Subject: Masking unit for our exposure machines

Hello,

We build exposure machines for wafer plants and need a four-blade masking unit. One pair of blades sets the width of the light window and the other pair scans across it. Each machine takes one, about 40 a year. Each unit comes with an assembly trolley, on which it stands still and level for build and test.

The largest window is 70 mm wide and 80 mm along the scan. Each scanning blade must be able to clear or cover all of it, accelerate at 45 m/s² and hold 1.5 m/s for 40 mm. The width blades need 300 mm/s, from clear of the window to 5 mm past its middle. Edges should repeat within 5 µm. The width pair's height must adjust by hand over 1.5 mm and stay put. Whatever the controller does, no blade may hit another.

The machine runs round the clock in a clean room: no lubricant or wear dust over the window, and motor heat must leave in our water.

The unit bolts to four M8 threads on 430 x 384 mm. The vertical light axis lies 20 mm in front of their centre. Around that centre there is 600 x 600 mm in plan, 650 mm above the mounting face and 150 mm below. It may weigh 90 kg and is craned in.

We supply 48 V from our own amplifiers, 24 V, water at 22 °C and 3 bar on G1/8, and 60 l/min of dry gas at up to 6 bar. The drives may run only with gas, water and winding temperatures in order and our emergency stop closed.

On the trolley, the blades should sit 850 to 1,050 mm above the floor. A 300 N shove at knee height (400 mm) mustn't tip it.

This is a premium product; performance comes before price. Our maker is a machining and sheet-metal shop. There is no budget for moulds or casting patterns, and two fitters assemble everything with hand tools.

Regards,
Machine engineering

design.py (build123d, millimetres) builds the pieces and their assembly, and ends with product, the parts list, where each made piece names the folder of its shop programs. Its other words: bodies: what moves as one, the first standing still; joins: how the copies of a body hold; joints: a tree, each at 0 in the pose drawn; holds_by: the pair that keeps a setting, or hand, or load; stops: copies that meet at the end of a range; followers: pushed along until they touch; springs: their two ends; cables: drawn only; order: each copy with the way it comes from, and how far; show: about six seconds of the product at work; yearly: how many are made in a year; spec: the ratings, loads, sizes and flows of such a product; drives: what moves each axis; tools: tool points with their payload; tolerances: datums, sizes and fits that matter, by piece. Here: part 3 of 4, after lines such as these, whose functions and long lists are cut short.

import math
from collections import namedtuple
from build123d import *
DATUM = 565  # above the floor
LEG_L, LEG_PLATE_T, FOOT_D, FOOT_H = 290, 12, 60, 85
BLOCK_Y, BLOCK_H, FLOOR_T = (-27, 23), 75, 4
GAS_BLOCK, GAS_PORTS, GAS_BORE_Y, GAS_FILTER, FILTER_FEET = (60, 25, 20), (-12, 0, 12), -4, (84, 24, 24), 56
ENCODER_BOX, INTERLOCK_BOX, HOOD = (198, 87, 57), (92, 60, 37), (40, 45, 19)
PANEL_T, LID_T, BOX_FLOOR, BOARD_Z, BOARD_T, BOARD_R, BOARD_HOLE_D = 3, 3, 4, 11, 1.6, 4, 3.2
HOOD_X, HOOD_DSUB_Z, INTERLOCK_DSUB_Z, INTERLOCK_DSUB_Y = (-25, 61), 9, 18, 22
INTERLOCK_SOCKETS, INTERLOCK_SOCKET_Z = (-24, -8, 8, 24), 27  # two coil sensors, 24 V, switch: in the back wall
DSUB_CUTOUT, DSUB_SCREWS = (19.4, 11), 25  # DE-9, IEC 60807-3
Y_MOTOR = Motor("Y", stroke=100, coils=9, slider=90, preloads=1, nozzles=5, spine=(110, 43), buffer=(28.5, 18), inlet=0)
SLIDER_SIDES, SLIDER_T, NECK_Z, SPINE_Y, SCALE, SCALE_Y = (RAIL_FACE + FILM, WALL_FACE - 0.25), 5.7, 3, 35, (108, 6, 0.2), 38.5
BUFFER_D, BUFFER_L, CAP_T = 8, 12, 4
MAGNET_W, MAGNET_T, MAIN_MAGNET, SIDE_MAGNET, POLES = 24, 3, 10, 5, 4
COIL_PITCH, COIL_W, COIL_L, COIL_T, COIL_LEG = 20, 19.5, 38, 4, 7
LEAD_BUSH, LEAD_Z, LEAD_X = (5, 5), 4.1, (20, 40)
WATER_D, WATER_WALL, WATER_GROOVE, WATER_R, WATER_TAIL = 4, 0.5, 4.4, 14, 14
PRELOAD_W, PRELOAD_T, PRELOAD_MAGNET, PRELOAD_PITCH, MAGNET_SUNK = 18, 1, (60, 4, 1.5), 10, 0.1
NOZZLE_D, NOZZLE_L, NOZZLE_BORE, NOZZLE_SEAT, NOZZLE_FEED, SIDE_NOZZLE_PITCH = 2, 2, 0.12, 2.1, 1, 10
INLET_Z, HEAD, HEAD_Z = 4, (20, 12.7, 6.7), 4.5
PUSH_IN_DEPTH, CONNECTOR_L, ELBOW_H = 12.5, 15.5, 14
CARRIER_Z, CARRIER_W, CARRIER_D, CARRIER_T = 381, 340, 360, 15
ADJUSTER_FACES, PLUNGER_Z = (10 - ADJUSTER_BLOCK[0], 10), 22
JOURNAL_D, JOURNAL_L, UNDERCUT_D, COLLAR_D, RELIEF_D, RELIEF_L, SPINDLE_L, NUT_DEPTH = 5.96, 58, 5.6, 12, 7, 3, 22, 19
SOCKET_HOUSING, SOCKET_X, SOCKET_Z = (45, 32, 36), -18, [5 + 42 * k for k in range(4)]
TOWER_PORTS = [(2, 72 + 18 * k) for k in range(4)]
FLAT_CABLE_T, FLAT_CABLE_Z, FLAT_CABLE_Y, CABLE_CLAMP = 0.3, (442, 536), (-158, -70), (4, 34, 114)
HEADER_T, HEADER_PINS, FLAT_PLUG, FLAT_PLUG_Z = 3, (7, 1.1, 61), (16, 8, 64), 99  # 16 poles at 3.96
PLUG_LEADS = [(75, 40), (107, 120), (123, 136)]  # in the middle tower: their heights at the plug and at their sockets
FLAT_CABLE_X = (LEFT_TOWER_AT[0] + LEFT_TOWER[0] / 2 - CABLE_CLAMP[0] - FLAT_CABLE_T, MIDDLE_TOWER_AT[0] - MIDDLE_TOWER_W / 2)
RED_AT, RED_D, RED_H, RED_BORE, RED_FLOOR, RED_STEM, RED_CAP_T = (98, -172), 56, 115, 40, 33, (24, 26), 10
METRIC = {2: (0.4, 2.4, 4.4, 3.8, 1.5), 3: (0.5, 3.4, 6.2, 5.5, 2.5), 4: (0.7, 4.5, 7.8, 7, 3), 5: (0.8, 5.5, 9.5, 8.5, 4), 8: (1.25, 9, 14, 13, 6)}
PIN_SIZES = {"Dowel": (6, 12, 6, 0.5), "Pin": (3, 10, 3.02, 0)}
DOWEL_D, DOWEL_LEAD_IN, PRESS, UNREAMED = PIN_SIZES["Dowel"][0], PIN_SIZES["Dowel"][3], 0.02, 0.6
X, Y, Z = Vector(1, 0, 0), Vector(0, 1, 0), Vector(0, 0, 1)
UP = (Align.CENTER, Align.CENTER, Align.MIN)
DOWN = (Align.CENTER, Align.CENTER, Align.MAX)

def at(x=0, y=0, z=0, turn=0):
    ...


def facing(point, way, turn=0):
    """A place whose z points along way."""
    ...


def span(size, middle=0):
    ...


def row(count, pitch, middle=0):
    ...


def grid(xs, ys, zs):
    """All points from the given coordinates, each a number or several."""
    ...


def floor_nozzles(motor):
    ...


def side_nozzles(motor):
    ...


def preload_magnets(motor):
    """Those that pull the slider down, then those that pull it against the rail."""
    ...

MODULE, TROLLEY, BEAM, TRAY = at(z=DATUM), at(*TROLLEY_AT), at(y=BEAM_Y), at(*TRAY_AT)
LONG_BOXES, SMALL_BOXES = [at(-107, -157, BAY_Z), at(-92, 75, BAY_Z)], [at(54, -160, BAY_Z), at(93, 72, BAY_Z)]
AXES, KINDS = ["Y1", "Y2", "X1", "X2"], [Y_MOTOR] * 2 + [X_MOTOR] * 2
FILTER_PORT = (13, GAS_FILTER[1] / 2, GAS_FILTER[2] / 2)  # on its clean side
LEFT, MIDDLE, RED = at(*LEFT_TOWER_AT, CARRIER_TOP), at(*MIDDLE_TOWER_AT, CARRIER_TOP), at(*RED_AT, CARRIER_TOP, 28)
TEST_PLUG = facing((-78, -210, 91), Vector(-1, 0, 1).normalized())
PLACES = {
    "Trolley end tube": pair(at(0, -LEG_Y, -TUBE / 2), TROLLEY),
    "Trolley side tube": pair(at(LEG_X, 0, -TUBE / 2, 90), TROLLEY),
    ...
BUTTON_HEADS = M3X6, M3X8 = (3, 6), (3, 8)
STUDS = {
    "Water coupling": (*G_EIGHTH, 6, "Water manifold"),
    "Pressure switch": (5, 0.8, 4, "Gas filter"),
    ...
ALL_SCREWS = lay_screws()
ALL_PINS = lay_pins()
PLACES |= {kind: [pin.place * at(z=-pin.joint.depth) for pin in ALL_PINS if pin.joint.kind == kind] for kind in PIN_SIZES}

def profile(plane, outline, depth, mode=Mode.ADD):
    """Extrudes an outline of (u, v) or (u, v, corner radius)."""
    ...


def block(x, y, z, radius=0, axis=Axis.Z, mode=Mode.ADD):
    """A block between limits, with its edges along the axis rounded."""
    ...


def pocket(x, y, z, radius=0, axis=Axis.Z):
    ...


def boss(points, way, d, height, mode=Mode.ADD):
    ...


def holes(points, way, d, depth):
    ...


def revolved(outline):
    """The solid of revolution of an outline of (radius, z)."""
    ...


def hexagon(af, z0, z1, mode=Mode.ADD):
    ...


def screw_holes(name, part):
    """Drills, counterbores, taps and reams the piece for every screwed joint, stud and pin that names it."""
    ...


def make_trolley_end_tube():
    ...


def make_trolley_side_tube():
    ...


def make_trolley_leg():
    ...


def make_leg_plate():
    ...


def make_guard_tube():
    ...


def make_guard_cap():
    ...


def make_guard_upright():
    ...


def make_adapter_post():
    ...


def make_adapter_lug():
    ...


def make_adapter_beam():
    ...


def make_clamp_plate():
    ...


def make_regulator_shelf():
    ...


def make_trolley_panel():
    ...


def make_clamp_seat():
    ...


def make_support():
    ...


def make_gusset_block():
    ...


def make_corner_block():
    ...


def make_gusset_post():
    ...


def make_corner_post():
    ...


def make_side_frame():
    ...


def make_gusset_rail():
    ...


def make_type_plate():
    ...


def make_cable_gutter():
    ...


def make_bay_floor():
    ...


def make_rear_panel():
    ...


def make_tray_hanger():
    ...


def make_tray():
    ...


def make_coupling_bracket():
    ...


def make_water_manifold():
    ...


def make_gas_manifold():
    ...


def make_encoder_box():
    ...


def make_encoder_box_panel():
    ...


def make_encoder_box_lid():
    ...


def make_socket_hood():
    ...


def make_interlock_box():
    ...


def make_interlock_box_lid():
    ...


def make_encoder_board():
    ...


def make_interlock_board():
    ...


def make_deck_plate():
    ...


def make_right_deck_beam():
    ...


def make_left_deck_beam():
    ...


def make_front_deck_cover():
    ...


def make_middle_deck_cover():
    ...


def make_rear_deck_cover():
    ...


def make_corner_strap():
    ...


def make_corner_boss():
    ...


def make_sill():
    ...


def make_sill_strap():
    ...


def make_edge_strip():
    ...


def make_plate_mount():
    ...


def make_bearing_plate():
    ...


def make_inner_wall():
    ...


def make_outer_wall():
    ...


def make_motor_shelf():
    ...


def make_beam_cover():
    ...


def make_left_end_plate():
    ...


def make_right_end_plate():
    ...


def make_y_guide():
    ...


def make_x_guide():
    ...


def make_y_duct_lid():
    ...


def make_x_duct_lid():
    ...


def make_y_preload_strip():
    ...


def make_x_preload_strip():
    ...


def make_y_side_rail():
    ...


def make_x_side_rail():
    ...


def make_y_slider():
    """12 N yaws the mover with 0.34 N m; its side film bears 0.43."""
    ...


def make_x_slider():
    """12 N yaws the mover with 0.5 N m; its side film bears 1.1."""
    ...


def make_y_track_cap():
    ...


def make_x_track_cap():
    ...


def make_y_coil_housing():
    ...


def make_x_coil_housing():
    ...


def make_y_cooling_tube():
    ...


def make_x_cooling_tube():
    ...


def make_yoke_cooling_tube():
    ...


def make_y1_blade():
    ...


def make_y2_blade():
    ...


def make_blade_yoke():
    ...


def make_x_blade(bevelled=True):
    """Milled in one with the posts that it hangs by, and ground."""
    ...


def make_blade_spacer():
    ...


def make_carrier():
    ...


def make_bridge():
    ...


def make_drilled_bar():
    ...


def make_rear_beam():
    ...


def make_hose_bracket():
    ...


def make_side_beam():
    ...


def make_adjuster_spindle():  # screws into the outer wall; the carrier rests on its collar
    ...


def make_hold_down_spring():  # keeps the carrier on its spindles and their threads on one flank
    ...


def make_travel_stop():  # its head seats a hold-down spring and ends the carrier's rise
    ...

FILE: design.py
def make_flat_cable_clamp():
    thickness, width, height = CABLE_CLAMP
    with BuildPart() as clamp:
        block((0, thickness), span(width), span(height), 2, Axis.X)
        pocket((0, thickness), (2, width), span(5, -20), 2, Axis.X)
        holes([(0, -6, 32), (0, -6, 10), (0, -10, 0)], X, 2.4, thickness)
        screw_holes("Flat cable clamp", clamp.part)
    return clamp.part


def make_red_cylinder():
    stem_d, stem_h = RED_STEM
    with BuildPart() as cylinder:
        with BuildSketch(Plane.XZ):  # stem and bore
            Polygon((0, 0), (stem_d / 2, 0), (stem_d / 2, stem_h), (RED_D / 2, stem_h), (RED_D / 2, RED_H),
                    (RED_BORE / 2, RED_H), (RED_BORE / 2, RED_FLOOR), (0, RED_FLOOR), align=None)
        revolve(axis=Axis.Z)
        holes(grid(0, -RED_D / 2, row(11, 6, 67)), Y, 2.4, RED_D / 2)
        screw_holes("Red cylinder", cylinder.part)
    return cylinder.part


def make_cylinder_cap():
    with BuildPart() as cap:
        with BuildSketch():
            Circle(RED_D / 2 + 1)
            with Locations((-25, 0)):
                RectangleRounded(52, 30, 6)
        extrude(amount=RED_CAP_T)
        screw_holes("Cylinder cap", cap.part)
    return cap.part


# ---------------------------------------------------------------- Bought parts

def make_screw(d, length):
    """ISO 4762; the short M3 are button heads, ISO 7380."""
    button = (d, length) in BUTTON_HEADS
    head, key = (5.7, 2) if button else METRIC[d][3:]
    height, edge = 1.65 if button else d, min(0.12 * d, 0.6)
    crown = [(head / 2, 0.3), (2.2, 1.1), (1.3, height)] if button else [(head / 2, 0.9 * d), (0.45 * head, height)]
    with BuildPart() as screw:
        add(revolved([(0, -length), (d / 2 - edge, -length), (d / 2, edge - length), (d / 2, 0), (head / 2, 0), *crown, (0, height)]))
        hexagon(key, 0.45 * height, height, Mode.SUBTRACT)
    return screw.part


def make_nut(d, af, height):
    with BuildPart() as nut:
        hexagon(af, 0, height)
        Cylinder(d / 2, height, align=UP, mode=Mode.SUBTRACT)
    return nut.part


def make_pin(kind):
    d, length = PIN_SIZES[kind][:2]
    with BuildPart() as pin:
        Cylinder(d / 2, length, align=UP)
        chamfer(pin.edges().filter_by(GeomType.CIRCLE), d / 10)
    return pin.part


def stud(name):
    d, pitch, length, into = STUDS[name]
    Cylinder(d / 2, length, align=DOWN)


def make_levelling_foot():
    with BuildPart() as foot:
        add(revolved([(0, 0), (FOOT_D / 2, 0), (FOOT_D / 2, 6), (12, 16), (6, 16), (6, FOOT_H), (0, FOOT_H)]))
        hexagon(14, 16, 24)
    return foot.part


def make_toggle_clamp():
    with BuildPart() as clamp:
        block(span(42), (-3, 0), span(52), 4, Axis.Y)
        block(span(16), (-30, -3), (-16, 14), 5, Axis.X)
        boss([(-24, -22, 8)], X, 8, 46)
        screw_holes("Toggle clamp", clamp.part)
    return clamp.part


def make_toggle_clamp_handle():
    with BuildPart() as handle:
        block((-6, 42), (-41, -30), span(13, -6), 5, Axis.X)
    return handle.part


def make_trolley_bumper():
    with BuildPart() as bumper:
        block(span(50), span(22), (0, 22), 2)
    return bumper.part


def make_lever_screw():  # parked in the adapter beam
    with BuildPart() as lever:
        stud("Lever screw")
        boss([(0, 0, 0)], Z, 12, 12)
        block((0, 42), span(9), (6, 12), 2.5, Axis.X)
    return lever.part


def make_friction_plunger():  # its sprung nose drags on the spindle and keeps the setting
    with BuildPart() as plunger:
        stud("Friction plunger")
        boss([(0, 0, 0)], -Z, 1.8, -ADJUSTER_FACES[0] - JOURNAL_D / 2)
        hexagon(2, -2, 0, Mode.SUBTRACT)
    return plunger.part


def make_test_plug():
    with BuildPart() as plug:
        block(span(14), span(9), span(24), 1.5)
        holes([(0, 0, 12)], -Z, 3, 24)
    return plug.part


def regulator(gauge):
    with BuildPart() as body:
        block(span(36), span(36), (0, 22), 5)
        add(revolved([(0, 22), (15, 22), (15, 28), (11, 29), (10.5, 51), (8.5, 54), (0, 54)]))
        if gauge:
            boss([(18, 4, 16)], X, 10, 4)
            boss([(22, 4, 16)], X, 30, 13)
        holes(grid(span(24), 0, 0), Z, 4, 9)
        holes(grid((-7, 7), 18, 13), -Y, 4.1, 10)  # push-in inlet and outlet
    return body.part


def make_purge_regulator():
    return regulator(gauge=True)


def make_bearing_regulator():
    return regulator(gauge=False)


def make_tie_base():
    with BuildPart() as base:
        block(span(18), (-7, 0), span(12), 1.5, Axis.Y)
        pocket(span(8), (-7, -2), span(12))
        screw_holes("Tie base", base.part)
    return base.part


def make_gas_coupling():
    with BuildPart() as coupling:
        add(revolved([(0, 10), (4, 10), (4, 0), (5, 0), (5, -14), (6.5, -14), (6.5, -26), (5, -27), (5, -36), (3.5, -37), (3.5, -42), (0, -42)]))
        hexagon(12, -8, 0)
        holes([(0, 0, 10)], -Z, 4.1, 52)
    return coupling.part


def make_water_coupling():
    with BuildPart() as coupling:
        stud("Water coupling")
        hexagon(14, 0, 6)
        add(revolved([(0, 6), (6, 6), (6, 10), (8, 10), (8, 21), (7, 22), (0, 22)]))
        holes([(0, 0, 22)], -Z, 9, 10)
        holes([(0, 0, 22)], -Z, 5, 28)
    return coupling.part


def make_flow_switch():
    with BuildPart() as switch:
        block(span(26), span(14), (0, 42), 2)
        boss([(0, -7, 31)], -Y, 8, 2)
        holes(grid((-8, 8), 0, 0), Z, 3, 7)
        holes(grid((-6, 6), 0, 42), -Z, 6.2, 10)
    return switch.part


def make_pressure_switch():
    with BuildPart() as switch:
        stud("Pressure switch")
        hexagon(14, 0, 6)
        boss([(0, 0, 6)], Z, 14, 20)
    return switch.part


def make_gas_filter():
    length, width, height = GAS_FILTER
    with BuildPart() as body:
        block(span(length), span(width), (0, height), 1.5, Axis.X)
        for end in (-1, 1):
            holes([(end * length / 2, 0, height / 2)], X * -end, 4.1, 10)  # push-in inlet and outlet
        holes([FILTER_PORT], -Y, 5, 6)
        holes(grid(span(FILTER_FEET), 0, 0), Z, 3, 6)
    return body.part


def make_blanking_plug():
    with BuildPart() as plug:
        stud("Blanking plug")
        boss([(0, 0, 0)], Z, 8, 3.5)
        hexagon(2.5, 1, 3.5, Mode.SUBTRACT)
    return plug.part


def push_in(name, size):
    with BuildPart() as fitting:
        stud(name)
        hexagon(size, 0, 7)
        boss([(0, 0, 7)], Z, size, 5)
        holes([(0, 0, 12)], -Z, size - 4, 10)
        holes([(0, 0, 12)], -Z, 2.5, 16)
    return fitting.part


def make_push_in_fitting():
    return push_in("Push-in fitting", 8)


def make_water_fitting():
    return push_in("Water fitting", 10)


def make_water_connector():
    with BuildPart() as connector:
        add(revolved([(WATER_D / 2, -PUSH_IN_DEPTH), (4.6, -PUSH_IN_DEPTH), (4.6, 0), (5.8, 1), (5.8, CONNECTOR_L), (3, CONNECTOR_L), (3, 2), (1.5, 2), (1.5, 0), (WATER_D / 2, 0)]))
    return connector.part


def make_water_elbow():
    with BuildPart() as elbow:
        boss([(-PUSH_IN_DEPTH, 0, 0)], X, 9.2, PUSH_IN_DEPTH + 2)
        boss([(2, 0, -5)], Z, 11.6, ELBOW_H + 5)
        holes([(0, 0, 0)], -X, WATER_D, PUSH_IN_DEPTH)
        holes([(2, 0, -2.5)], Z, 6, ELBOW_H + 2.5)
    return elbow.part


def make_nozzle():  # its narrower nose leads it in
    radius, bore = (NOZZLE_D + PRESS) / 2, NOZZLE_BORE / 2
    with BuildPart() as nozzle:
        add(revolved([(bore, 0), (radius, 0), (radius, 0.8 - NOZZLE_L), (radius - 0.1, 0.6 - NOZZLE_L), (radius - 0.1, -NOZZLE_L), (NOZZLE_FEED / 2, -NOZZLE_L), (bore, -0.3)]))
    return nozzle.part


def make_elbow_fitting():
    with BuildPart() as elbow:
        stud("Elbow fitting")
        boss([(0, 0, 0)], Z, 7.5, 5)
        block((-3.8, 11), span(8), (5, 14), 3, Axis.X)
        holes([(0, 0, -4)], Z, 2.5, 14)
        holes([(11, 0, 9.5)], -X, 4.1, 13)
    return elbow.part


def make_tube_union():
    with BuildPart() as union:
        stud("Tube union")
        block(span(10), span(8), (0, 5))
        boss([(-14, 0, 5)], X, 8.5, 28)
        boss([(-16, 0, 5), (12, 0, 5)], X, 9.5, 4)
        holes([(-16, 0, 5)], X, 4.2, 32)
    return union.part


def make_d_sub_socket():
    with BuildPart() as socket:
        block(span(31), span(12.5), (0, 1), 1.5)
        block(span(18.6), span(10.2), (-8, 0), 2.5)
        profile(Plane.XY.offset(1), [(-7.4, -4.1, 2), (7.4, -4.1, 2), (8.8, 4.1, 2), (-8.8, 4.1, 2)], 6)
        pocket(span(13), span(6), (3, 7), 1.5)
        holes(grid(span(DSUB_SCREWS), 0, 0), Z, 3.2, 1)
    return socket.part


def make_round_socket():  # the signal socket has the same shell
    with BuildPart() as socket:
        stud("Round socket")
        hexagon(10, 0, 3)
        boss([(0, 0, 3)], Z, 9.5, 6)
        holes([(0, 0, 9)], -Z, 8, 7)  # M8, IEC 61076-2-104
    return socket.part


def make_round_plug():  # the signal plug has the same shell
    with BuildPart() as plug:
        add(revolved([(0, 4), (4, 4), (4, 9), (5, 9), (5, 13), (4.2, 13), (4.2, 17), (3, 21), (0, 21)]))
    return plug.part


def make_jack_post():
    with BuildPart() as post:
        stud("Jack post")
        boss([(0, 0, 0)], Z, 3, 1)
        hexagon(4.75, 1, 6.8)
        holes([(0, 0, 6.8)], -Z, 2.85, 5)  # 4-40 UNC, for the plug's jackscrew
    return post.part


def make_earth_lug():
    with BuildPart() as lug:
        block(span(6), (-0.8, 0), (-8, 3), 2.5, Axis.Y)
        boss([(0, -2.9, -5)], -Z, 5.5, 15)
        screw_holes("Earth lug", lug.part)
    return lug.part


def make_motor_socket():
    with BuildPart() as socket:
        stud("Motor socket")
        hexagon(15, 0, 3)
        boss([(0, 0, 3)], Z, 14, 4)
        holes([(0, 0, 7)], -Z, 10, 6)
    return socket.part


def make_flat_cable():
    radius, legs = (FLAT_CABLE_X[1] - FLAT_CABLE_X[0]) / 2, FLAT_CABLE_Y[1] - FLAT_CABLE_Y[0]
    with BuildPart() as cable:
        with BuildSketch():
            with Locations((0, -legs)):
                SlotCenterToCenter(2 * legs, 2 * radius, rotation=90)
                SlotCenterToCenter(2 * legs, 2 * (radius - FLAT_CABLE_T), rotation=90, mode=Mode.SUBTRACT)
                Rectangle(4 * radius, 2 * legs, align=(Align.CENTER, Align.MAX), mode=Mode.SUBTRACT)
        extrude(amount=FLAT_CABLE_Z[1] - FLAT_CABLE_Z[0])
    return cable.part


def make_flat_cable_header():
    with BuildPart() as header:
        block((-HEADER_T, 0), *map(span, FLAT_PLUG[1:]))
        block((-HEADER_T - HEADER_PINS[0], -HEADER_T), *map(span, HEADER_PINS[1:]))
    return header.part


def make_flat_cable_plug():
    with BuildPart() as plug:
        block((-FLAT_PLUG[0], 0), *map(span, FLAT_PLUG[1:]), 1, Axis.X)
        pocket((-HEADER_PINS[0] - 1, 0), *[span(size + 0.1) for size in HEADER_PINS[1:]])
    return plug.part


def magnet(length):
    with BuildPart() as piece:
        Box(length, MAGNET_W, MAGNET_T, align=UP)
    return piece.part


def make_main_magnet():
    return magnet(MAIN_MAGNET)


def make_side_magnet():
    return magnet(SIDE_MAGNET)


def make_preload_magnet():
    with BuildPart() as piece:
        Box(*PRELOAD_MAGNET, align=UP)
    return piece.part


def make_motor_coil():
    with BuildPart() as coil:
        with BuildSketch():
            SlotOverall(COIL_L, COIL_W, rotation=90)
            SlotOverall(COIL_L - 2 * COIL_LEG, COIL_W - 2 * COIL_LEG, rotation=90, mode=Mode.SUBTRACT)
        extrude(amount=COIL_T)
    return coil.part


def make_coil_sensor():  # bonded to the winding in a coil's eye, one for each phase
    with BuildPart() as sensor:
        block((-3, 0), span(6), (-3.5, 0), 1, Axis.X)
    return sensor.part


def make_lead_bush():
    d, length = LEAD_BUSH
    with BuildPart() as bush:
        Cylinder(d / 2, length, align=DOWN)
        Cylinder(d / 2 + 1, 1.5, align=UP)
        holes([(0, 0, -length)], Z, 4.1, 2 * length)
    return bush.part


def make_encoder_scale():
    with BuildPart() as tape:
        Box(*SCALE, align=DOWN)
    return tape.part


def make_encoder_head():
    with BuildPart() as head:
        block(span(HEAD[0]), (0, HEAD[1]), span(HEAD[2]))
        screw_holes("Encoder head", head.part)
    return head.part


def make_buffer():
    with BuildPart() as buffer:
        stud("Buffer")
        Cylinder(BUFFER_D / 2, BUFFER_L, align=UP)
    return buffer.part


# ---------------------------------------------------------------- Bodies, joins and order of assembly

def names(piece, pick=slice(None)):
    return [f"{piece}-{k + 1}" for k in range(len(PLACES[piece]))][pick]


def place_of(copy):
    piece, _, number = copy.rpartition("-")
    return PLACES[piece][int(number) - 1]


def spot(place):
    return [round(v, 2) for v in (MODULE * place).position]


def turned(place, way):
    return [round(v, 4) + 0 for v in (place * Location(way)).position - place.position]


def share(piece, k, count=4):
    """The copies of a piece that belong to the k-th of several like units."""
    each = len(PLACES[piece]) // count
    return names(piece, slice(k * each, (k + 1) * each))


def of_axis(count, k, before=0):
    """Which copies belong to the k-th axis, where count gives their number for a kind of motor."""
    return slice(*(before + sum(map(count, KINDS[:n])) for n in (k, k + 1)))


def coils(k):
    return of_axis(lambda motor: motor.coils, k)


def preloads(k):
    return of_axis(lambda motor: len(preload_magnets(motor)), k)


def nozzles(k):
    """Those in the k-th guide, and those in its side rail."""
    floor = [of_axis(lambda motor: len(floor_nozzles(motor)), n) for n in range(4)]
    return floor[k], of_axis(lambda motor: len(side_nozzles(motor)), k, floor[-1].stop)


def own(k, piece):
    """The k-th axis's copy of a piece that comes in a Y and an X kind."""
    return f"{AXES[k][0]} {piece}-{AXES[k][1]}"


def with_fasteners(copies):
    return copies + [fastener.name for fastener in ALL_SCREWS + ALL_PINS if fastener.copy in copies]

def mover(k):
    copies = [own(k, "slider"), *names("Preload magnet", preloads(k)), *[copy for piece in ("Main magnet", "Side magnet", "Encoder scale") for copy in share(piece, k)]]
    yoke = [copy for piece in ("Blade yoke", "Yoke cooling tube", "Water elbow", "X blade") for copy in share(piece, k % 2, 2)]
    spacers = [] if k % 2 else share("Blade spacer", k // 2, 2)
    return with_fasteners(copies + spacers + (names(f"{AXES[k]} blade") if KINDS[k] is Y_MOTOR else yoke))


def on_carrier():
    apart = [copy for k in range(4) for copy in mover(k)] + [copy for piece in ("Adjuster spindle", "Hold-down spring", *PIN_SIZES) for copy in names(piece)]
    copies = [copy for piece in PLACES for copy in names(piece) if place_of(copy).position.Z >= CARRIER_Z and copy not in apart]
    return with_fasteners(copies + share("Leaf clamp", 0, 2))


def joined(piece, others, how, count=1):
    """Joins each copy of a piece to the nearest copies of the others."""
    pool = [copy for other in others.split(", ") for copy in names(other)]
    return [[copy, other, how] for copy in names(piece)
            for other in sorted(pool, key=lambda o: (place_of(o).position - place_of(copy).position).length)[:count]]


def steps(ways):
    """One step for all copies that come the same way: (copy, way, travel)."""
    together = {}
    for copy, way, travel in ways:
        together.setdefault((*way, travel), []).append(copy)
    return [{"put": copies, "from": key[:3], "travel": key[3]} for key, copies in together.items()]


def put(piece, way, travel, pick=slice(None)):
    """The way is given in the piece's own coordinates."""
    return steps((copy, turned(place_of(copy), way), travel) for copy in names(piece, pick))


def screw_on(piece, pick=slice(None), into="", more=2):
    return steps((s.name, turned(s.place, Z), s.joint.size[1] + s.joint.sink + more)
                 for s in ALL_SCREWS if s.copy in names(piece, pick) and into in s.joint.into)


def fit(piece, way, travel, pick=slice(None)):
    return put(piece, way, travel, pick) + screw_on(piece, pick)


def some(count, k):
    return slice(count * k, count * (k + 1))


def one(k):
    return some(1, k)


def pinned(piece, way, travel, pick=slice(None)):
    """A piece that gets its pins on the bench before it is put on."""
    copy, = names(piece, pick)
    return aside(copy, Vector(turned(place_of(copy), way)), travel, put(piece, way, 10, pick), pin_in(piece, pick))


def pin_in(piece, pick=slice(None)):
    return steps((pin.name, turned(pin.place, Z), 12) for pin in ALL_PINS if pin.copy in names(piece, pick))


def aside(name, way, travel, *parts, first=None):
    """A group that is built on the bench; first is a move that frees it before it leaves along way."""
    return [{"group": name, "steps": sum(parts, [])}, {"put": [f"@{name}"], **({"path": [list(first), list(way * travel)]} if first else {"from": list(way), "travel": travel})}]


def motor_steps(k):
    """Builds the k-th blade axis on its seat."""
    name, axis, copy, twos, halves = AXES[k], AXES[k][0], one(k % 2), some(2, k), some(2, k % 2)
    (in_floor, in_rail), first, sets = nozzles(k), preloads(k).start, KINDS[k].preloads
    spacers = [] if k % 2 else put("Blade spacer", Z, 10, some(2, k // 2))
    if axis == "Y":
        blade = spacers + fit(f"{name} blade", Z, 20)
    else:
        blade = [*aside(f"{name} yoke", Z, 50, put("X blade", Z, 10, copy), pin_in("X blade", copy), spacers, put("Blade yoke", Z, 20, copy),
                        screw_on("Blade yoke", copy, "X blade"), put("Yoke cooling tube", Z, 20, copy), put("Water elbow", X, 14, halves)),
                 *screw_on("Blade yoke", copy, "slider")]
    return [
        *aside(f"{name} guide", Z, 60, put(f"{axis} guide", Z, 20, copy), put("Nozzle", Z, 10, in_floor), put(f"{axis} duct lid", -Z, 10, copy), pin_in(f"{axis} guide", copy),
               aside(f"{name} side rail", Z, 20, put(f"{axis} side rail", Z, 10, copy), put("Nozzle", Z, 5, in_rail)), screw_on(f"{axis} side rail", copy),
               put(f"{axis} preload strip", Z, 20, copy), put("Elbow fitting", Z, 10, one(k)), fit("Encoder head", Y, 10, one(k)),
               *[fit(f"{axis} track cap", way, 10, one(halves.start + n)) for n, way in enumerate((X, -X))], put("Buffer", Z, 10, twos)),
        *screw_on(f"{axis} guide", copy),
        *aside(f"{name} slider", Z, 60, put(f"{axis} slider", Z, 10, copy), pin_in(f"{axis} slider", copy), put("Main magnet", Z, 10, some(POLES, k)),
               put("Side magnet", Z, 10, some(POLES - 1, k)), put("Preload magnet", Z, 10, slice(first, first + 2 * sets)),
               *[put("Preload magnet", -Y, 10, slice(first + n * sets, first + (n + 1) * sets)) for n in (2, 3)], put("Encoder scale", -Z, 10, one(k))),
        *aside(f"{name} stator", Z, 60, put(f"{axis} coil housing", Z, 10, copy), put("Motor coil", -Z, 10, coils(k)), put("Coil sensor", -Z, 10, some(3, k)),
               put("Lead bush", Z, 8, twos), put(f"{axis} cooling tube", Z, 10, copy), put("Water connector", Z, 14, twos)),
        *screw_on(f"{axis} coil housing", copy), *blade]


def dsub_steps(first, count):
    return put("D-sub socket", Z, 15, slice(first, first + count)) + put("Jack post", Z, 8, slice(2 * first, 2 * (first + count)))


def box_steps(k):
    """Builds the k-th pair of electronics boxes; each is screwed from under the floor and comes out closed."""
    copy = one(k)
    return [
        *aside(f"encoder box {k + 1}", Z, 180, put("Encoder box", Z, 10, copy), fit("Encoder board", Z, 60, copy), fit("Encoder box panel", -Y, 20, copy),
               dsub_steps(3 * k, 3), put("Signal socket", Z, 15, some(6, k)), fit("Encoder box lid", Z, 20, copy),
               fit("Socket hood", Z, 20, some(2, k)), dsub_steps(6 + 2 * k, 2), put("Signal plug", Z, 20, some(4, k))),
        *aside(f"interlock box {k + 1}", Z, 180, put("Interlock box", Z, 10, copy), fit("Interlock board", Z, 40, copy), put("Round socket", Z, 15, some(4, 2 + k)),
               fit("Interlock box lid", Z, 20, copy), dsub_steps(10 + 2 * k, 2), put("Round plug", Z, 20, slice(5 + 4 * k, 9 + 4 * k)))]


def side_steps(k):
    """The k-th side of the box frame, with its two posts."""
    gusset, corner = one(k), one(1 - k)
    return aside(f"side {k + 1}", (X, -X)[k], 40, put("Side frame", Z, 10, one(k)), pin_in("Side frame", one(k)), put("Gusset post", -Y, 20, gusset),
                 put("Corner post", -Y, 20, corner), screw_on("Gusset post", gusset, "Side frame"), screw_on("Corner post", corner, "Side frame"))


def side_beam_steps(k, leaves):
    """A side beam gets its leaves on the bench, where a driver reaches its underside."""
    return [*aside(f"side beam {k + 1}", (X, -X)[k], 40, put("Side beam", Z, 10, one(k)), put("Leaf flexure", -Z, 10, leaves), fit("Leaf clamp", Z, 10, leaves)),
            *screw_on("Side beam", one(k))]


def order():
    return [
        # Trolley
        *put("Trolley end tube", Z, 60, one(0)), *put("Trolley side tube", Z, 60), *put("Trolley end tube", Z, 60, one(1)),
        *put("Trolley leg", -Z, 20), *put("Leg plate", -Z, 20), *put("Adapter post", Z, 20), *put("Clamp plate", -Y, 20), *put("Regulator shelf", Z, 60),
        *put("Guard tube", X, 20, one(0)), *put("Guard upright", X, 40), *put("Guard tube", X, 40, one(1)), *put("Guard cap", Z, 10),
        *put("Adapter lug", Z, 20), *put("Adapter beam", Z, 40), *put("Lever screw", Z, 20), *put("Trolley bumper", Z, 20),
        *put("Foot nut", Z, 20), *put("Levelling foot", -Z, 40), *fit("Trolley panel", -Y, 20), *fit("Toggle clamp", -Y, 20), *put("Toggle clamp handle", -Y, 20),
        *fit("Clamp seat", Z, 20), *fit("Support", Z, 60),
        # Box frame
        *fit("Gusset block", Z, 20), *fit("Corner block", Z, 20), *side_steps(0), *side_steps(1),
        *screw_on("Gusset post", into="block"), *screw_on("Corner post", into="block"),
        *put("Gusset rail", -Y, 20), *put("Cable gutter", Z, 40), *screw_on("Gusset rail"), *put("Gutter nut", Z, 8),
        *fit("Type plate", -Y, 20), *fit("Tie base", -Y, 20),
        *put("Bay floor", Z, 180), *put("Tray hanger", -Z, 20), *screw_on("Bay floor", into="block"), *screw_on("Bay floor", into="hanger"), *fit("Rear panel", Z, 180),
        # Electronics
        *box_steps(1), *box_steps(0), *screw_on("Bay floor", into="box", more=BLOCK_H),
        # Service tray
        *aside("tray", -Y, 300, put("Tray", Z, 10), put("Coupling bracket", -Y, 20), screw_on("Tray", into="Bracket"), put("Bracket nut", Z, 6),
               put("Water manifold", -Y, 20), screw_on("Tray", into="Water"), put("Gas manifold", Z, 40, one(0)), screw_on("Tray", into="Gas manifold"),
               put("Flow switch", Z, 40), screw_on("Tray", into="Flow"), put("Gas coupling", -Z, 20), put("Coupling nut", Z, 20),
               put("Water coupling", Z, 20), put("Water fitting", Z, 10), put("Push-in fitting", Z, 10, slice(4)), put("Blanking plug", Z, 6),
               aside("filter", Z, 40, put("Gas filter", Z, 10), put("Pressure switch", Z, 6)), screw_on("Tray", into="filter"), first=(0, 0, -30)),
        *screw_on("Tray", into="hanger"), *put("Purge regulator", Z, 60), *put("Bearing regulator", Z, 60), *screw_on("Regulator shelf"),
        # Deck
        *aside("deck", Z, 40, put("Deck plate", Z, 10), put("Right deck beam", Z, 20), put("Left deck beam", Z, 20), put("Sill", Z, 70),
               put("Plate mount", Z, 70), screw_on("Deck plate")),
        *screw_on("Right deck beam"), *screw_on("Left deck beam"), *fit("Corner strap", -Y, 20),
        *fit("Front deck cover", X, 60), *fit("Middle deck cover", X, 60), *fit("Rear deck cover", X, 60), *fit("Corner boss", Z, 20),
        # Y beams and scanning blades
        *aside("Y beams", Z, 60, put("Bearing plate", Z, 10),
               *[pinned("Inner wall", Z, 20, one(k)) + aside(f"outer wall {k + 1}", Z, 60, put("Outer wall", Z, 10, one(k)), pin_in("Outer wall", one(k)),
                                                           pinned("Motor shelf", -X, 10, one(k)), screw_on("Outer wall", one(k))) for k in range(2)],
               screw_on("Bearing plate", into="wall"), screw_on("Motor shelf"), put("Flexure post", Z, 80), screw_on("Bearing plate", into="post"),
               put("Gas manifold", Z, 80, one(1)), screw_on("Bearing plate", into="Gas"), put("Push-in fitting", Z, 10, slice(4, 9))),
        *screw_on("Bearing plate", into="mount"), *fit("Sill strap", -Y, 30), *motor_steps(0), *motor_steps(1),
        *fit("Beam cover", Z, 80), *put("Adjuster spindle", Z, 25),
        *fit("Edge strip", -Y, 20), *fit("Left end plate", -Y, 20), *fit("Right end plate", -Y, 20),
        *put("Tube union", Z, 10, slice(2)),
        # Carrier, width blades and towers: it is lowered straight over the spindles, which are set to height beforehand
        *aside("carrier", Z, 80, put("Carrier", Z, 10), pin_in("Carrier"), fit("Hose bracket", -Y, 20), fit("Bridge", -Y, 20), fit("Drilled bar", -Y, 40),
               fit("Rear beam", Y, 20), fit("Adjuster block", Z, 40), put("Friction plunger", Z, 14), motor_steps(2), motor_steps(3),
               put("Elbow fitting", Z, 10, slice(4, 6)), put("Push-in fitting", Z, 10, slice(9, 11)), put("Tube union", Z, 10, slice(2, 5)),
               aside("left tower", Z, 60, put("Left tower", Z, 10), fit("Tower face plate", -Y, 20), fit("Socket housing", -X, 20), put("Motor socket", Z, 20),
                     put("Flat cable plug", X, 25, one(0)), [{"put": names("Flat cable") + names("Flat cable header"), "from": list(X), "travel": 20}],
                     fit("Flat cable clamp", X, 10, one(0)), fit("Cable guard", X, 20)),
               aside("middle tower", X, 14, put("Middle tower", Z, 10), fit("Junction cover", X, 15), put("Round socket", Z, 15, slice(8)), fit("Earth lug", -Y, 10),
                     put("Flat cable plug", X, 25, one(1))),
               put("Red cylinder", Z, 40), screw_on("Carrier"), fit("Flat cable clamp", X, 10, one(1)), fit("Cylinder cap", Z, 20)),
        *put("Hold-down spring", Z, 20), *fit("Travel stop", -Z, 30), *side_beam_steps(0, slice(2)), *side_beam_steps(1, one(2)), *fit("Leaf clamp", -Y, 30, slice(3, 6)),
        *put("Tube union", Z, 10, one(5)), *put("Round plug", Z, 8, slice(5)), *put("Test plug", Z, 10)]


# ---------------------------------------------------------------- Hoses and cables

def heading(points, k):
    """The way a hose or cable runs at one of its points."""
    legs = [(Vector(b[:3]) - Vector(a[:3])).normalized() for a, b in zip(points, points[1:])]
    return (legs[max(k - 1, 0)] + legs[min(k, len(legs) - 1)]).normalized()


def run(d, finish, *points):
    """A hose or cable through points of the module. A point rides on the carrier if it lies above its underside, or on the body that it names."""
    bodies = [point[3] if len(point) > 3 else "carrier" if point[2] >= CARRIER_Z else "frame" for point in points]
    return {"d": d, "finish": finish, "through": [[body, spot(at(*points[k][:3])), [round(v, 3) for v in heading(points, k)]] for k, body in enumerate(bodies)]}


def inside(places, d, finish, *points):
    """The same lead in each of several boxes, through points of the box."""
    return [run(d, finish, *[tuple((place * at(*point)).position) for point in points]) for place in places]


def ties(points, numbers, shift=(0, 0, 0), radius=7):
    """Cable ties round a bundle, at some of its points."""
    places = [facing(Vector(points[k]) + shift, heading(points, k)) for k in numbers]
    return inside(places, 2, WHITE, *[(at(turn=60 * k) * at(radius)).position for k in range(7)])


def over_yoke(body, x, y, way):
    """A hose's first bend out of an elbow on a yoke; the long leg that follows swings with the stroke."""
    return [(x, y + way * along, z, body) for along, z in ((0, 423), (0.5, 427), (7, 438), (20, 442))]


def plugged(x, y):
    """The end of a lead, straight down into a plug on a board."""
    return (x, y, BOARD_Z + 12), (x, y, BOARD_Z + 5)


def into_box(k, socket):
    """The end of a lead, in its plug at the back of an interlock box."""
    return [tuple((SMALL_BOXES[k] * at(INTERLOCK_SOCKETS[socket], INTERLOCK_BOX[1] + y, INTERLOCK_SOCKET_Z)).position) for y in (29, 21)]


def beside(points, x=0, y=0, z=0):
    return [(p[0] + x, p[1] + y, p[2] + z) for p in points]


BLUE, BLACK, WHITE, GREY, PINK, EARTH = "#1558c8 plastic", "black rubber", "white plastic", "#b4b0a0 plastic", "#e0aaa0 plastic", "#9ab52a plastic"
UP_THE_POST = [(-125, -238, -2), (-165, -238, 6), (-196, -239, 42), (-205, -236, 108), (-207, -235, 216), (-214, -236, 296), (-210, -228, 336), (-198, -204, 342), (-190, -182, 322)]
OVER_THE_TOWER = [(-51.5, -188, 378), (-51.5, -188, 400), (-44, -202, 432), (-40, -209, 470), (-26, -203, 515), (-24, -196, 551), (-22, -160, 557), (-41, -125, 555), (-58, -108, 525)]
DOWN_THE_CORNER = [(134, 80, 400), (142, 115, 401), (174, 120, 399), (186, 116, 366), (198, 96, 340), (226, 92, 318), (243, 62, 308), (243, -20, 307), (241, -115, 307),
                   (212, -160, 307), (199, -208, 305), (199, -230, 278), (201, -230, 240), (210, -222, 205), (208, -203, 160), (185, -202, 105), (135, -202, 84),
                   (40, -204, 76), (-20, -204, 78)]
UNDER_THE_RAIL = [(-108, -210, 86), (-116, -232, 76), (-118, -240, 40), (-108, -253, 0), (-100, -252, -50), (-98, -250, -90), (-65, -238, -114), (-10, -150, -135),
                  (-32, -140, -260), (-80, -130, -490)]
TO_THE_FLOOR = [*UNDER_THE_RAIL, (-118, -70, -556)]
SPARE_TURNS = [(-85 - (85 - k) * math.cos(k * math.pi / 3), 135 + (85 - k) * math.sin(k * math.pi / 3), 2 - DATUM) for k in range(13)]
FROM_BELOW = [(-10, -225, -300), (-20, -172, -262), (-2, -162, -146)]
CABLES = [
    # Water, 1 l/min in one loop: manifold, Y1, Y2, X2's yoke, X2, X1's yoke, X1, flow switch, manifold
    run(6, BLUE, (-75, -243, -48), (-75, -243, -34), (-92, -240, -7), *UP_THE_POST, (-168, -166, 311), (-140, -140, 311), (-135, 30, 315), (-135, 87, 328), (-123, 95, 356),
        (-115, 69, 367.6), (-115, 59, 367.6)),
    run(6, BLUE, (-87, 59, 367.6), (-87, 67, 367.6), (-89, 91, 356), (-94, 91, 330), (-100, 55, 318), (-105, -150, 318), (-103, -184, 321), (-95, -203, 338), (-72, -209, 346),
        (-30, -214, 352), (15, -216, 338), (50, -204, 345), (74, -178, 346), (87, -140, 358), (87, -109, 367.6), (87, -99, 367.6)),
    run(6, BLUE, (115, -99, 367.6), (115, -111, 367.6), (108, -160, 358), (74, -192, 354), (40, -208, 354), (-15, -210, 358), (-44, -198, 362), *OVER_THE_TOWER,
        (-57, -98, 470), (-58, -84, 438), (-58, -56, 430), (-60, -26, 432), *over_yoke("X2 mover", -81, 50, -1)[::-1]),
    run(6, BLUE, *over_yoke("X2 mover", -97, 50, 1), (-76, 134, 432), (-50, 149, 426), (66, 136, 419), (94, 128, 416), (100, 113, 414), (88, 97, 413.6), (79, 96, 413.6)),
    run(6, BLUE, (79, 68, 413.6), (86, 68, 413.6), (100, 54, 420), (84, 22, 434), (66, -8, 440), *over_yoke("X1 mover", 81, -90, 1)[::-1]),
    run(6, BLUE, *over_yoke("X1 mover", 97, -90, 1), (84, -4, 446), (102, 20, 446), (124, 0, 442), (124, -84, 434), (102, -107, 432), (56, -104, 434), (4, -106, 437), (-62, -106, 437),
        (-92, -112, 433), (-100, -124, 423), (-88, -135, 414), (-79, -136, 413.6)),
    run(6, BLUE, (-79, -108, 413.6), (-88, -107, 414), (-103, -100, 425), (-102, -100, 452), (-72, -108, 490),
        *beside(OVER_THE_TOWER, 7)[::-1], (-46, -196, 360), (-56, -203, 342), (-78, -205, 335), (-115, -200, 318), (-150, -184, 311), (-178, -184, 311),
        *beside(UP_THE_POST, -5, -5)[-2::-1], (-90, -238, 2), (-54, -228, -8), (-44, -212, -30), (-44, -212, -46)),
    run(6, BLUE, (-56, -212, -46), (-56, -210, -34), (-55, -227, -14), (-53, -245, -34), (-53, -243, -48)),
    # Gas: from the hall to the two regulators, and from each to a coupling of its own
    *[run(4, BLACK, (x, -293, -178), (x, -286, -178), (x, -272, -196), (x, -280, -300), (x, -270, -530), (x, -220, 2 - DATUM), (x, -120, 2 - DATUM)) for x in (-110, 8)],
    run(4, BLACK, (22, -293, -178), (22, -285, -178), (18, -270, -198), (12, -262, -240), *FROM_BELOW, (60, -215, -130), (92, -240, -128), (106, -245, -115), (106, -245, -110)),
    run(4, GREY, (-96, -293, -178), (-96, -286, -178), (-94, -274, -196), (-70, -290, -290), *beside(FROM_BELOW, -6), (6, -215, -130), (18, -245, -118), (18, -245, -110)),
    run(4, BLACK, (40, -245, -110), (40, -245, -116), (60, -254, -126), (130, -256, -126), (150, -245, -116), (150, -245, -110)),  # parked between two spare couplings
    # Bearing gas, 5 bar and 48 l/min: tray manifold (two more self-sealing couplings serve the host and a gauge), filter, deck manifold, the four guides
    *[run(4, BLACK, (x, -245, -58), (x, -245, -52), (x - 14, -228, -36), (port + 12, -200, -35), (port, -189, -49), (port, -189, -54.5)) for x, port in ((84, 26), (106, 38), (128, 50))],
    run(4, BLACK, (-4, -189, -76.5), (-10, -189, -76.5), (-23, -201, -75.5), (-10, -214, -74.5), (10, -214, -74.5), (35, -214, -74.5)),
    run(4, BLACK, (119, -214, -74.5), (126, -214, -74.5), (142, -198, -74), (138, -160, -66), (96, -94, -30), (76, -72, 10), (75, -70, 78), (70, -71, 106), (68, -76, 160),
        (45, -95, 220), (45, -95, 296),
        (36, -106, 310), (29, -120, 310), (29, -128, 310)),
    run(4, BLACK, (29, -158, 332), (29, -158, 338), (46, -154, 350), (80, -148, 340), (135, -110, 348), (144.5, -40, 348), (144.5, 5, 347), (144.5, 19, 347)),
    run(4, BLACK, (29, -212, 310), (29, -219, 310), (12, -230, 312), (-30, -222, 322), (-72, -216, 331), (-122, -206, 344), (-142, -172, 360), (-143, -80, 364),
        (-143, -30, 370), (-144, -18, 358), (-144.5, -36, 347), (-144.5, -59, 347)),
    run(4, BLACK, (29, -182, 332), (29, -182, 338), (46, -184, 346), (70, -192, 330), (130, -196, 312), (168, -200, 312), (178, -212, 345), (179, -202, 388), (179, -202, 400)),
    run(4, PINK, (29, -170, 332), (29, -170, 338), (46, -168, 347), (72, -164, 328), (130, -150, 312), (170, -146, 308), (188, -162, 312), (186, -186, 335), (184, -178, 376),
        (178, -160, 397), (158, -155, 400), (142, -152, 400), (137, -136, 399), (139, -90, 399), (139, 90, 399), (148, 132, 400), (174, 138, 399), (181, 146, 386), (180, 160, 380), (179.5, 170, 388), (179.5, 170, 400)),
    run(4, BLACK, (154, -178, 411), (154, -170, 411), (138, -158, 408), (105, -157, 418), (75, -163, 404), (60, -165.5, 394), (51, -165.5, 393)),
    run(4, BLACK, (154, 148, 411), (154, 140, 411), (130, 132, 404), (60, 150, 400), (-50, 150, 400), (-72, 140, 400), (-62, 125.5, 394), (-51, 125.5, 393)),
    # Purge gas, 1 bar: coupling, the deck's unions, rear beam, side beam, drilled bar, and out to the host at the bridge's union
    run(4, WHITE, (18, -245, -58), (18, -245, -52), (20, -224, -30), (40, -130, -20), (68, -77, 10), (69, -76, 78), (80, -86, 140), (150, -150, 150), (196, -200, 172),
        *beside(DOWN_THE_CORNER[13:9:-1], 0, 4, -1), (206, -160, 303), (226, -116, 305), (228, -96, 305), (228, -84, 305)),
    run(4, WHITE, (228, -56, 305), (228, 16, 305)),
    run(4, WHITE, (228, 44, 305), (228, 56, 305), (214, 110, 322), (196, 150, 372), (190, 166, 414), (168, 170, 426), (154, 170, 426)),
    run(4, BLACK, (126, 170, 426), (116, 170, 426), (106, 154, 426), (124, 120, 424), (128, 70, 412), (130, 38, 410), (146, 20, 411), (170, 14, 413), (177.5, 0, 413), (177.5, -6, 413)),
    run(4, BLACK, (177.5, -34, 413), (177.5, -40, 413), (170, -54, 413), (148, -60, 412), (134, -78, 410), (133, -120, 411), (132, -160, 417), (128, -194, 425), (106, -205, 426),
        (92, -205, 426)),
    run(4, BLACK, (64, -205, 426), (50, -205, 426), (-12, -207, 424), (-60, -209, 412.5), (-120, -210, 414), (-134, -210, 414)),
    # Motor phases from the middle tower: X1, X2, Y1, Y2
    run(4, WHITE, (21, -180, 436), (29, -180, 436), (46, -168, 452), (50, -140, 470), (42, -124, 452), (40, -122, 430), (40, -122, 410)),
    run(4, WHITE, (33, -139, 492), (41, -139, 492), (60, -165, 500), (72, -204, 497), (52, -204, 488), (46, -160, 482), (26, -100, 456), (44, -50, 456), (46, 25, 452),
        (-10, 70, 444), (-36, 81, 436), (-40, 82, 422), (-40, 82, 410)),
    run(4, WHITE, (21, -180, 532), (28, -180, 532), (38, -162, 528), (32, -150, 505), (28, -160, 440), (14, -180, 402), (14, -180, 378), (-8, -188, 366), (-50, -208, 356),
        (-74, -202, 355), (-95, -200, 361), (-101, -186, 362.1), (-101, -174, 362.1), (-101, -160, 362.1)),
    run(4, WHITE, (21, -180, 516), (28, -180, 516), (40, -170, 508), (37, -152, 470), (34, -166, 424), (20, -180, 402), (20, -180, 378), (42, -176, 362), (72, -166, 356),
        (95, -150, 364), (101, -120, 362.1), (101, -90, 362.1), (101, -60, 362.1)),
    run(2, EARTH, (9, -139, 476), (20, -139, 476), (34, -150, 440), (18, -196, 424), (-2, -203, 430), (-7, -202, 448), (-19, -198, 460), (-20, -198, 467)),  # their screens' earth
    run(3, WHITE, (21, -180, 500), (27, -180, 500), (42, -186, 526), (22, -204, 523), (-10, -207, 523), (-26.5, -201, 530), (-26.5, -190, 530)),  # a spare lead, parked
    # Inside the towers each motor has four poles of the flat cable's plugs, for its phases and their screen
    *[lead for socket, (x, z) in zip(SOCKET_Z, TOWER_PORTS) for lead in inside(
        [LEFT], 3, WHITE, *grid((-39, -30, -21), 14, socket), (-8, 13, (socket + z) / 2), (x - 1, 15, z), *grid(x, (24, 36, 47), z))],
    *[lead for z, socket in PLUG_LEADS for lead in inside(
        [MIDDLE], 3, WHITE, *grid(-4, (50, 29), z), (-7, 19, (z + socket) / 2), (1, 15, socket), (10.5, 15, socket))],
    *inside([MIDDLE], 3, WHITE, *grid((1.5, 22.5), 56, 96)),
    # Encoders: X1 and X2 to the front box, Y1 and Y2 to the rear one
    run(3, GREY, (30, -78, 393.5), (42, -78, 393.5), (70, -71, 394), (92, -70, 398.5), (110, -70, 398.5), (126, -66, 399), (132, -50, 400), *DOWN_THE_CORNER,
        (-72, -206, 100), (-92, -190, 124), (-92, -181, 124)),
    run(3, GREY, (-10, 38, 393.5), (2, 38, 393.5), (40, 31, 394), (70, 30, 394), (92, 30, 398.5), (110, 32, 398.5), (132, 52, 400), *beside(DOWN_THE_CORNER, 3, 0, 1.5),
        (-68, -204, 88), (-92, -190, 108), (-92, -181, 108)),
    run(3, GREY, (-58, -60, 347.5), (-58, -48, 347.5), (-52, 20, 325), (-48, 52, 296), (-48, 52, 222), (-66, 28, 150), (-77, 42, 124), (-77, 51, 124)),
    run(3, GREY, (58, 40, 347.5), (58, 50, 347.5), (30, 66, 330), (-30, 58, 314), (-42, 55, 296), (-42, 55, 222), (-58, 26, 140), (-77, 41, 108), (-77, 51, 108)),
    # Coil sensors, three in series in each motor: X1 and X2 to the front interlock box, Y1 and Y2 to the rear one
    run(2, WHITE, (60, -122, 409), (60, -122, 418), (61, -122, 423), (80, -118, 426), (126, -90, 418), (134, -40, 404), *beside(DOWN_THE_CORNER[:-3], -3), (170, -180, 124),
        (100, -66, 128), (44, -62, 122), *into_box(0, 0)),
    run(2, WHITE, (-60, 82, 409), (-60, 82, 418), (-59, 84, 423), (-30, 104, 423), (60, 112, 428), (120, 116, 420), *beside(DOWN_THE_CORNER[1:-3], 5.5, -1, 2), (174, -178, 120),
        (104, -64, 124), (60, -62, 118), *into_box(0, 1)),
    run(2, WHITE, (-101, -90, 363.3), (-101, 19, 363.3), (-101, 32, 362.6), (-101, 64, 362.1), (-101, 104, 350), (-70, 110, 325), (-48, 72, 310), (-46, 60, 296), (-46, 60, 222),
        (20, 110, 180), (56, 168, 128), *into_box(1, 0)),
    run(2, WHITE, (101, 10, 363.3), (101, 119, 363.3), (101, 132, 362.6), (101, 146, 362.1), (92, 166, 350), (66, 168, 335), (0, 110, 312), (-38, 66, 306), (-41, 60, 294), (-41, 60, 222),
        (26, 108, 182), (72, 170, 128), *into_box(1, 1)),
    # Pressure switch and flow switch
    run(3, BLACK, (90, -176, -74.5), (90, -166, -74.5), (92, -140, -64), (84, -78, 10), (82, -68, 70), (83, -58, 94), *into_box(0, 3)),
    run(3, BLACK, (-50, -205, -60), (-50, -197, -60), (20, -120, -40), (72, -66, 10), (75, -64, 78), (82, -46, 85), (140, 30, 84), (152, 80, 84), (152, 150, 90), (132, 172, 102),
        *into_box(1, 3)),
    # Earth bonds, from screw to screw: right end plate to bay floor, left end plate to deck, and a tail on the left tower for the host's frame
    *[run(2, WHITE, *beside([(110, -251, 293), (130, -252, 289), (151, -255, 285), (177, -256, 266), (194, -250, 256), (200, -234, 238), (209, -226, 204), (205, -205, 160),
                             (199, -196, 100), (197, -184, 81)], y=y)) for y in (0, -2)],
    run(2, BLACK, (-184, -251, 275), (-196, -250, 270), (-214, -228, 245), (-220, -208, 197), (-214, -205, 163), (-196, -205, 153), (-172, -206, 178), (-158, -214, 210), (-135, -232, 224)),
    run(2, BLACK, (-162, -197, 534), (-168, -203, 534), (-182, -215, 528), (-208, -215, 510)),
    # Leads from the boxes' sockets to the plugs on their boards
    *inside(LONG_BOXES, 2, BLACK, (-25, 4, 45), (-25, 12, 45), (-38, 44, 40), *plugged(-41, 54)),
    *inside(LONG_BOXES, 2, GREY, (15, 4, 45), (15, 10, 45), (5, 20, 38), *plugged(3, 22)),
    *inside(LONG_BOXES, 2, GREY, (15, 4, 29), (15, 9, 30), (25, 18, 32), *plugged(30, 22)),
    *[lead for x, to in zip(HOOD_X, (3, 30)) for lead in inside(LONG_BOXES, 2, GREY, (x, 8, 69), (x, 13, 69), (x, 20, 62), (x, 22, 53), (to, 48, 36), *plugged(to, 57))],
    *[lead for x, to in zip(INTERLOCK_SOCKETS, ((-19, 17), (-8, 17), (-23, 48), (19, 48))) for lead in inside(
        SMALL_BOXES, 1, WHITE, (x, 53, INTERLOCK_SOCKET_Z), (x, 49, INTERLOCK_SOCKET_Z + 1), ((x + to[0]) / 2, (40 + to[1]) / 2, 31), *plugged(*to))],
    *inside(SMALL_BOXES, 1, WHITE, (4, 8, 20), (4, 11, 22), (10, 30, 28), *plugged(15, 48)),
    *inside(SMALL_BOXES, 1, BLACK, (5, 22, 32), (6, 22, 28), (14, 19, 27), *plugged(20, 17)),
    # The host's 24 V to the four boxes
    run(4, BLACK, (-132, -181, 124), (-132, -189, 124), (-128, -204, 106), *beside(TO_THE_FLOOR, -2.2, -2.2), (-160, 30, 2 - DATUM), *SPARE_TURNS),
    run(4, GREY, (-117, 51, 124), (-117, 40, 124), (-180, 10, 90), (-214, -60, 83), (-214, -160, 92), (-198, -202, 96), (-172, -222, 86), (-142, -236, 66),
        *beside(TO_THE_FLOOR[2:], -2.2, 2.2)),
    run(4, BLACK, *into_box(0, 2)[::-1], (70, -52, 104), (94, -46, 96), (114, -70, 86), (120, -165, 85), (104, -190, 85), (70, -197, 74), (30, -197, 69), (-80, -198, 68),
        *beside(TO_THE_FLOOR, 2.2, 2.2)),
    run(4, BLACK, *into_box(1, 2)[::-1], (110, 180, 102), (140, 182, 90), (162, 150, 83), (158, 40, 83), (128, -40, 84), (128, -160, 85), (122, -194, 84), (104, -208, 72),
        (40, -211, 66), (-60, -210, 66), (-92, -204, 72), *beside(TO_THE_FLOOR, 2.2, -2.2)),
    # A test lead with its loose plug, parked on a spare socket; cable ties
    run(3, BLACK, (-112, -181, 108), (-112, -189, 108), (-102, -205, 110), *[tuple((TEST_PLUG * at(z=z)).position) for z in (18, -6)]),
    *ties(grid(row(3, 56, 30), -204, 73), range(3), radius=10),
    *ties(UP_THE_POST, range(1, 6), (-2.5, -2.5, 0)), *ties(UNDER_THE_RAIL, (2, 4)), *ties(DOWN_THE_CORNER, (11, 12), (1.2, 0, 0)),
]


def placed(piece, shape):
    return [MODULE * place * shape for place in PLACES[piece]]


def screws(size):
    shape = make_screw(*size)
    return [MODULE * s.place * at(z=s.joint.grip) * shape for s in ALL_SCREWS if s.joint.size == size]


if __name__ == "__main__":
    assembly = Compound(children=[
        *placed("Trolley end tube", make_trolley_end_tube()),  # Trolley end tube
        *placed("Trolley side tube", make_trolley_side_tube()),  # Trolley side tube
        *placed("Trolley leg", make_trolley_leg()),  # Trolley leg
        *placed("Leg plate", make_leg_plate()),  # Leg plate
        *placed("Levelling foot", make_levelling_foot()),  # Levelling foot
        *placed("Foot nut", make_nut(12, 18, 6)),  # Foot nut
        *placed("Guard tube", make_guard_tube()),  # Guard tube
        *placed("Guard cap", make_guard_cap()),  # Guard cap
        *placed("Guard upright", make_guard_upright()),  # Guard upright
        *placed("Adapter post", make_adapter_post()),  # Adapter post
        *placed("Adapter lug", make_adapter_lug()),  # Adapter lug
        *placed("Adapter beam", make_adapter_beam()),  # Adapter beam
        *placed("Clamp plate", make_clamp_plate()),  # Clamp plate
        *placed("Toggle clamp", make_toggle_clamp()),  # Toggle clamp
        *placed("Toggle clamp handle", make_toggle_clamp_handle()),  # Toggle clamp handle
        *placed("Lever screw", make_lever_screw()),  # Lever screw
        *placed("Trolley bumper", make_trolley_bumper()),  # Trolley bumper
        *placed("Regulator shelf", make_regulator_shelf()),  # Regulator shelf
        *placed("Purge regulator", make_purge_regulator()),  # Purge regulator
        *placed("Bearing regulator", make_bearing_regulator()),  # Bearing regulator
        *placed("Trolley panel", make_trolley_panel()),  # Trolley panel
        *placed("Clamp seat", make_clamp_seat()),  # Clamp seat
        *placed("Support", make_support()),  # Support
        *placed("Gusset block", make_gusset_block()),  # Gusset block
        *placed("Corner block", make_corner_block()),  # Corner block
        *placed("Gusset post", make_gusset_post()),  # Gusset post
        *placed("Corner post", make_corner_post()),  # Corner post
        *placed("Side frame", make_side_frame()),  # Side frame
        *placed("Gusset rail", make_gusset_rail()),  # Gusset rail
        *placed("Type plate", make_type_plate()),  # Type plate
        *placed("Tie base", make_tie_base()),  # Tie base
        *placed("Cable gutter", make_cable_gutter()),  # Cable gutter
        *placed("Gutter nut", make_nut(4, 7, 3.2)),  # Gutter nut
        *placed("Bay floor", make_bay_floor()),  # Bay floor
        *placed("Rear panel", make_rear_panel()),  # Rear panel
        *placed("Tray hanger", make_tray_hanger()),  # Tray hanger
        *placed("Tray", make_tray()),  # Tray
        *placed("Coupling bracket", make_coupling_bracket()),  # Coupling bracket
        *placed("Bracket nut", make_nut(3, 5.5, 2.4)),  # Bracket nut
        *placed("Gas coupling", make_gas_coupling()),  # Gas coupling
        *placed("Coupling nut", make_nut(8, 13, 4)),  # Coupling nut
        *placed("Water manifold", make_water_manifold()),  # Water manifold
        *placed("Water coupling", make_water_coupling()),  # Water coupling
        *placed("Flow switch", make_flow_switch()),  # Flow switch
        *placed("Gas manifold", make_gas_manifold()),  # Gas manifold
        *placed("Blanking plug", make_blanking_plug()),  # Blanking plug
        *placed("Gas filter", make_gas_filter()),  # Gas filter
        *placed("Pressure switch", make_pressure_switch()),  # Pressure switch
        *placed("Water fitting", make_water_fitting()),  # Water fitting
        *placed("Push-in fitting", make_push_in_fitting()),  # Push-in fitting
        *placed("Encoder box", make_encoder_box()),  # Encoder box
        *placed("Encoder board", make_encoder_board()),  # Encoder board
        *placed("Encoder box panel", make_encoder_box_panel()),  # Encoder box panel
        *placed("Encoder box lid", make_encoder_box_lid()),  # Encoder box lid
        *placed("Socket hood", make_socket_hood()),  # Socket hood
        *placed("Interlock box", make_interlock_box()),  # Interlock box
        *placed("Interlock board", make_interlock_board()),  # Interlock board
        *placed("Interlock box lid", make_interlock_box_lid()),  # Interlock box lid
        *placed("D-sub socket", make_d_sub_socket()),  # D-sub socket
        *placed("Jack post", make_jack_post()),  # Jack post
        *placed("Signal socket", make_round_socket()),  # Signal socket
        *placed("Signal plug", make_round_plug()),  # Signal plug
        *placed("Round socket", make_round_socket()),  # Round socket
        *placed("Round plug", make_round_plug()),  # Round plug
        *placed("Deck plate", make_deck_plate()),  # Deck plate
        *placed("Right deck beam", make_right_deck_beam()),  # Right deck beam
        *placed("Left deck beam", make_left_deck_beam()),  # Left deck beam
        *placed("Front deck cover", make_front_deck_cover()),  # Front deck cover
        *placed("Middle deck cover", make_middle_deck_cover()),  # Middle deck cover
        *placed("Rear deck cover", make_rear_deck_cover()),  # Rear deck cover
        *placed("Corner strap", make_corner_strap()),  # Corner strap
        *placed("Corner boss", make_corner_boss()),  # Corner boss
        *placed("Sill", make_sill()),  # Sill
        *placed("Sill strap", make_sill_strap()),  # Sill strap
        *placed("Edge strip", make_edge_strip()),  # Edge strip
        *placed("Plate mount", make_plate_mount()),  # Plate mount
        *placed("Bearing plate", make_bearing_plate()),  # Bearing plate
        *placed("Inner wall", make_inner_wall()),  # Inner wall
        *placed("Outer wall", make_outer_wall()),  # Outer wall
        *placed("Motor shelf", make_motor_shelf()),  # Motor shelf
        *placed("Beam cover", make_beam_cover()),  # Beam cover
        *placed("Left end plate", make_left_end_plate()),  # Left end plate
        *placed("Right end plate", make_right_end_plate()),  # Right end plate
        *placed("Dowel", make_pin("Dowel")),  # Dowel
        *placed("Pin", make_pin("Pin")),  # Pin
        *placed("Y guide", make_y_guide()),  # Y guide
        *placed("X guide", make_x_guide()),  # X guide
        *placed("Y duct lid", make_y_duct_lid()),  # Y duct lid
        *placed("X duct lid", make_x_duct_lid()),  # X duct lid
        *placed("Y preload strip", make_y_preload_strip()),  # Y preload strip
        *placed("X preload strip", make_x_preload_strip()),  # X preload strip
        *placed("Y side rail", make_y_side_rail()),  # Y side rail
        *placed("X side rail", make_x_side_rail()),  # X side rail
        *placed("Nozzle", make_nozzle()),  # Nozzle
        *placed("Y slider", make_y_slider()),  # Y slider
        *placed("X slider", make_x_slider()),  # X slider
        *placed("Preload magnet", make_preload_magnet()),  # Preload magnet
        *placed("Main magnet", make_main_magnet()),  # Main magnet
        *placed("Side magnet", make_side_magnet()),  # Side magnet
        *placed("Encoder scale", make_encoder_scale()),  # Encoder scale
        *placed("Encoder head", make_encoder_head()),  # Encoder head
        *placed("Y track cap", make_y_track_cap()),  # Y track cap
        *placed("X track cap", make_x_track_cap()),  # X track cap
        *placed("Buffer", make_buffer()),  # Buffer
        *placed("Y coil housing", make_y_coil_housing()),  # Y coil housing
        *placed("X coil housing", make_x_coil_housing()),  # X coil housing
        *placed("Motor coil", make_motor_coil()),  # Motor coil
        *placed("Coil sensor", make_coil_sensor()),  # Coil sensor
        *placed("Lead bush", make_lead_bush()),  # Lead bush
        *placed("Y cooling tube", make_y_cooling_tube()),  # Y cooling tube
        *placed("X cooling tube", make_x_cooling_tube()),  # X cooling tube
        *placed("Water connector", make_water_connector()),  # Water connector
        *placed("Elbow fitting", make_elbow_fitting()),  # Elbow fitting
        *placed("Y1 blade", make_y1_blade()),  # Y1 blade
        *placed("Y2 blade", make_y2_blade()),  # Y2 blade
        *placed("Blade yoke", make_blade_yoke()),  # Blade yoke
        *placed("Yoke cooling tube", make_yoke_cooling_tube()),  # Yoke cooling tube
        *placed("Water elbow", make_water_elbow()),  # Water elbow
        *placed("X blade", make_x_blade()),  # X blade
        *placed("Blade spacer", make_blade_spacer()),  # Blade spacer
        *placed("Carrier", make_carrier()),  # Carrier
        *placed("Bridge", make_bridge()),  # Bridge
        *placed("Drilled bar", make_drilled_bar()),  # Drilled bar
        *placed("Rear beam", make_rear_beam()),  # Rear beam
        *placed("Hose bracket", make_hose_bracket()),  # Hose bracket
        *placed("Tube union", make_tube_union()),  # Tube union
        *placed("Side beam", make_side_beam()),  # Side beam
        *placed("Adjuster spindle", make_adjuster_spindle()),  # Adjuster spindle
        *placed("Hold-down spring", make_hold_down_spring()),  # Hold-down spring
        *placed("Travel stop", make_travel_stop()),  # Travel stop
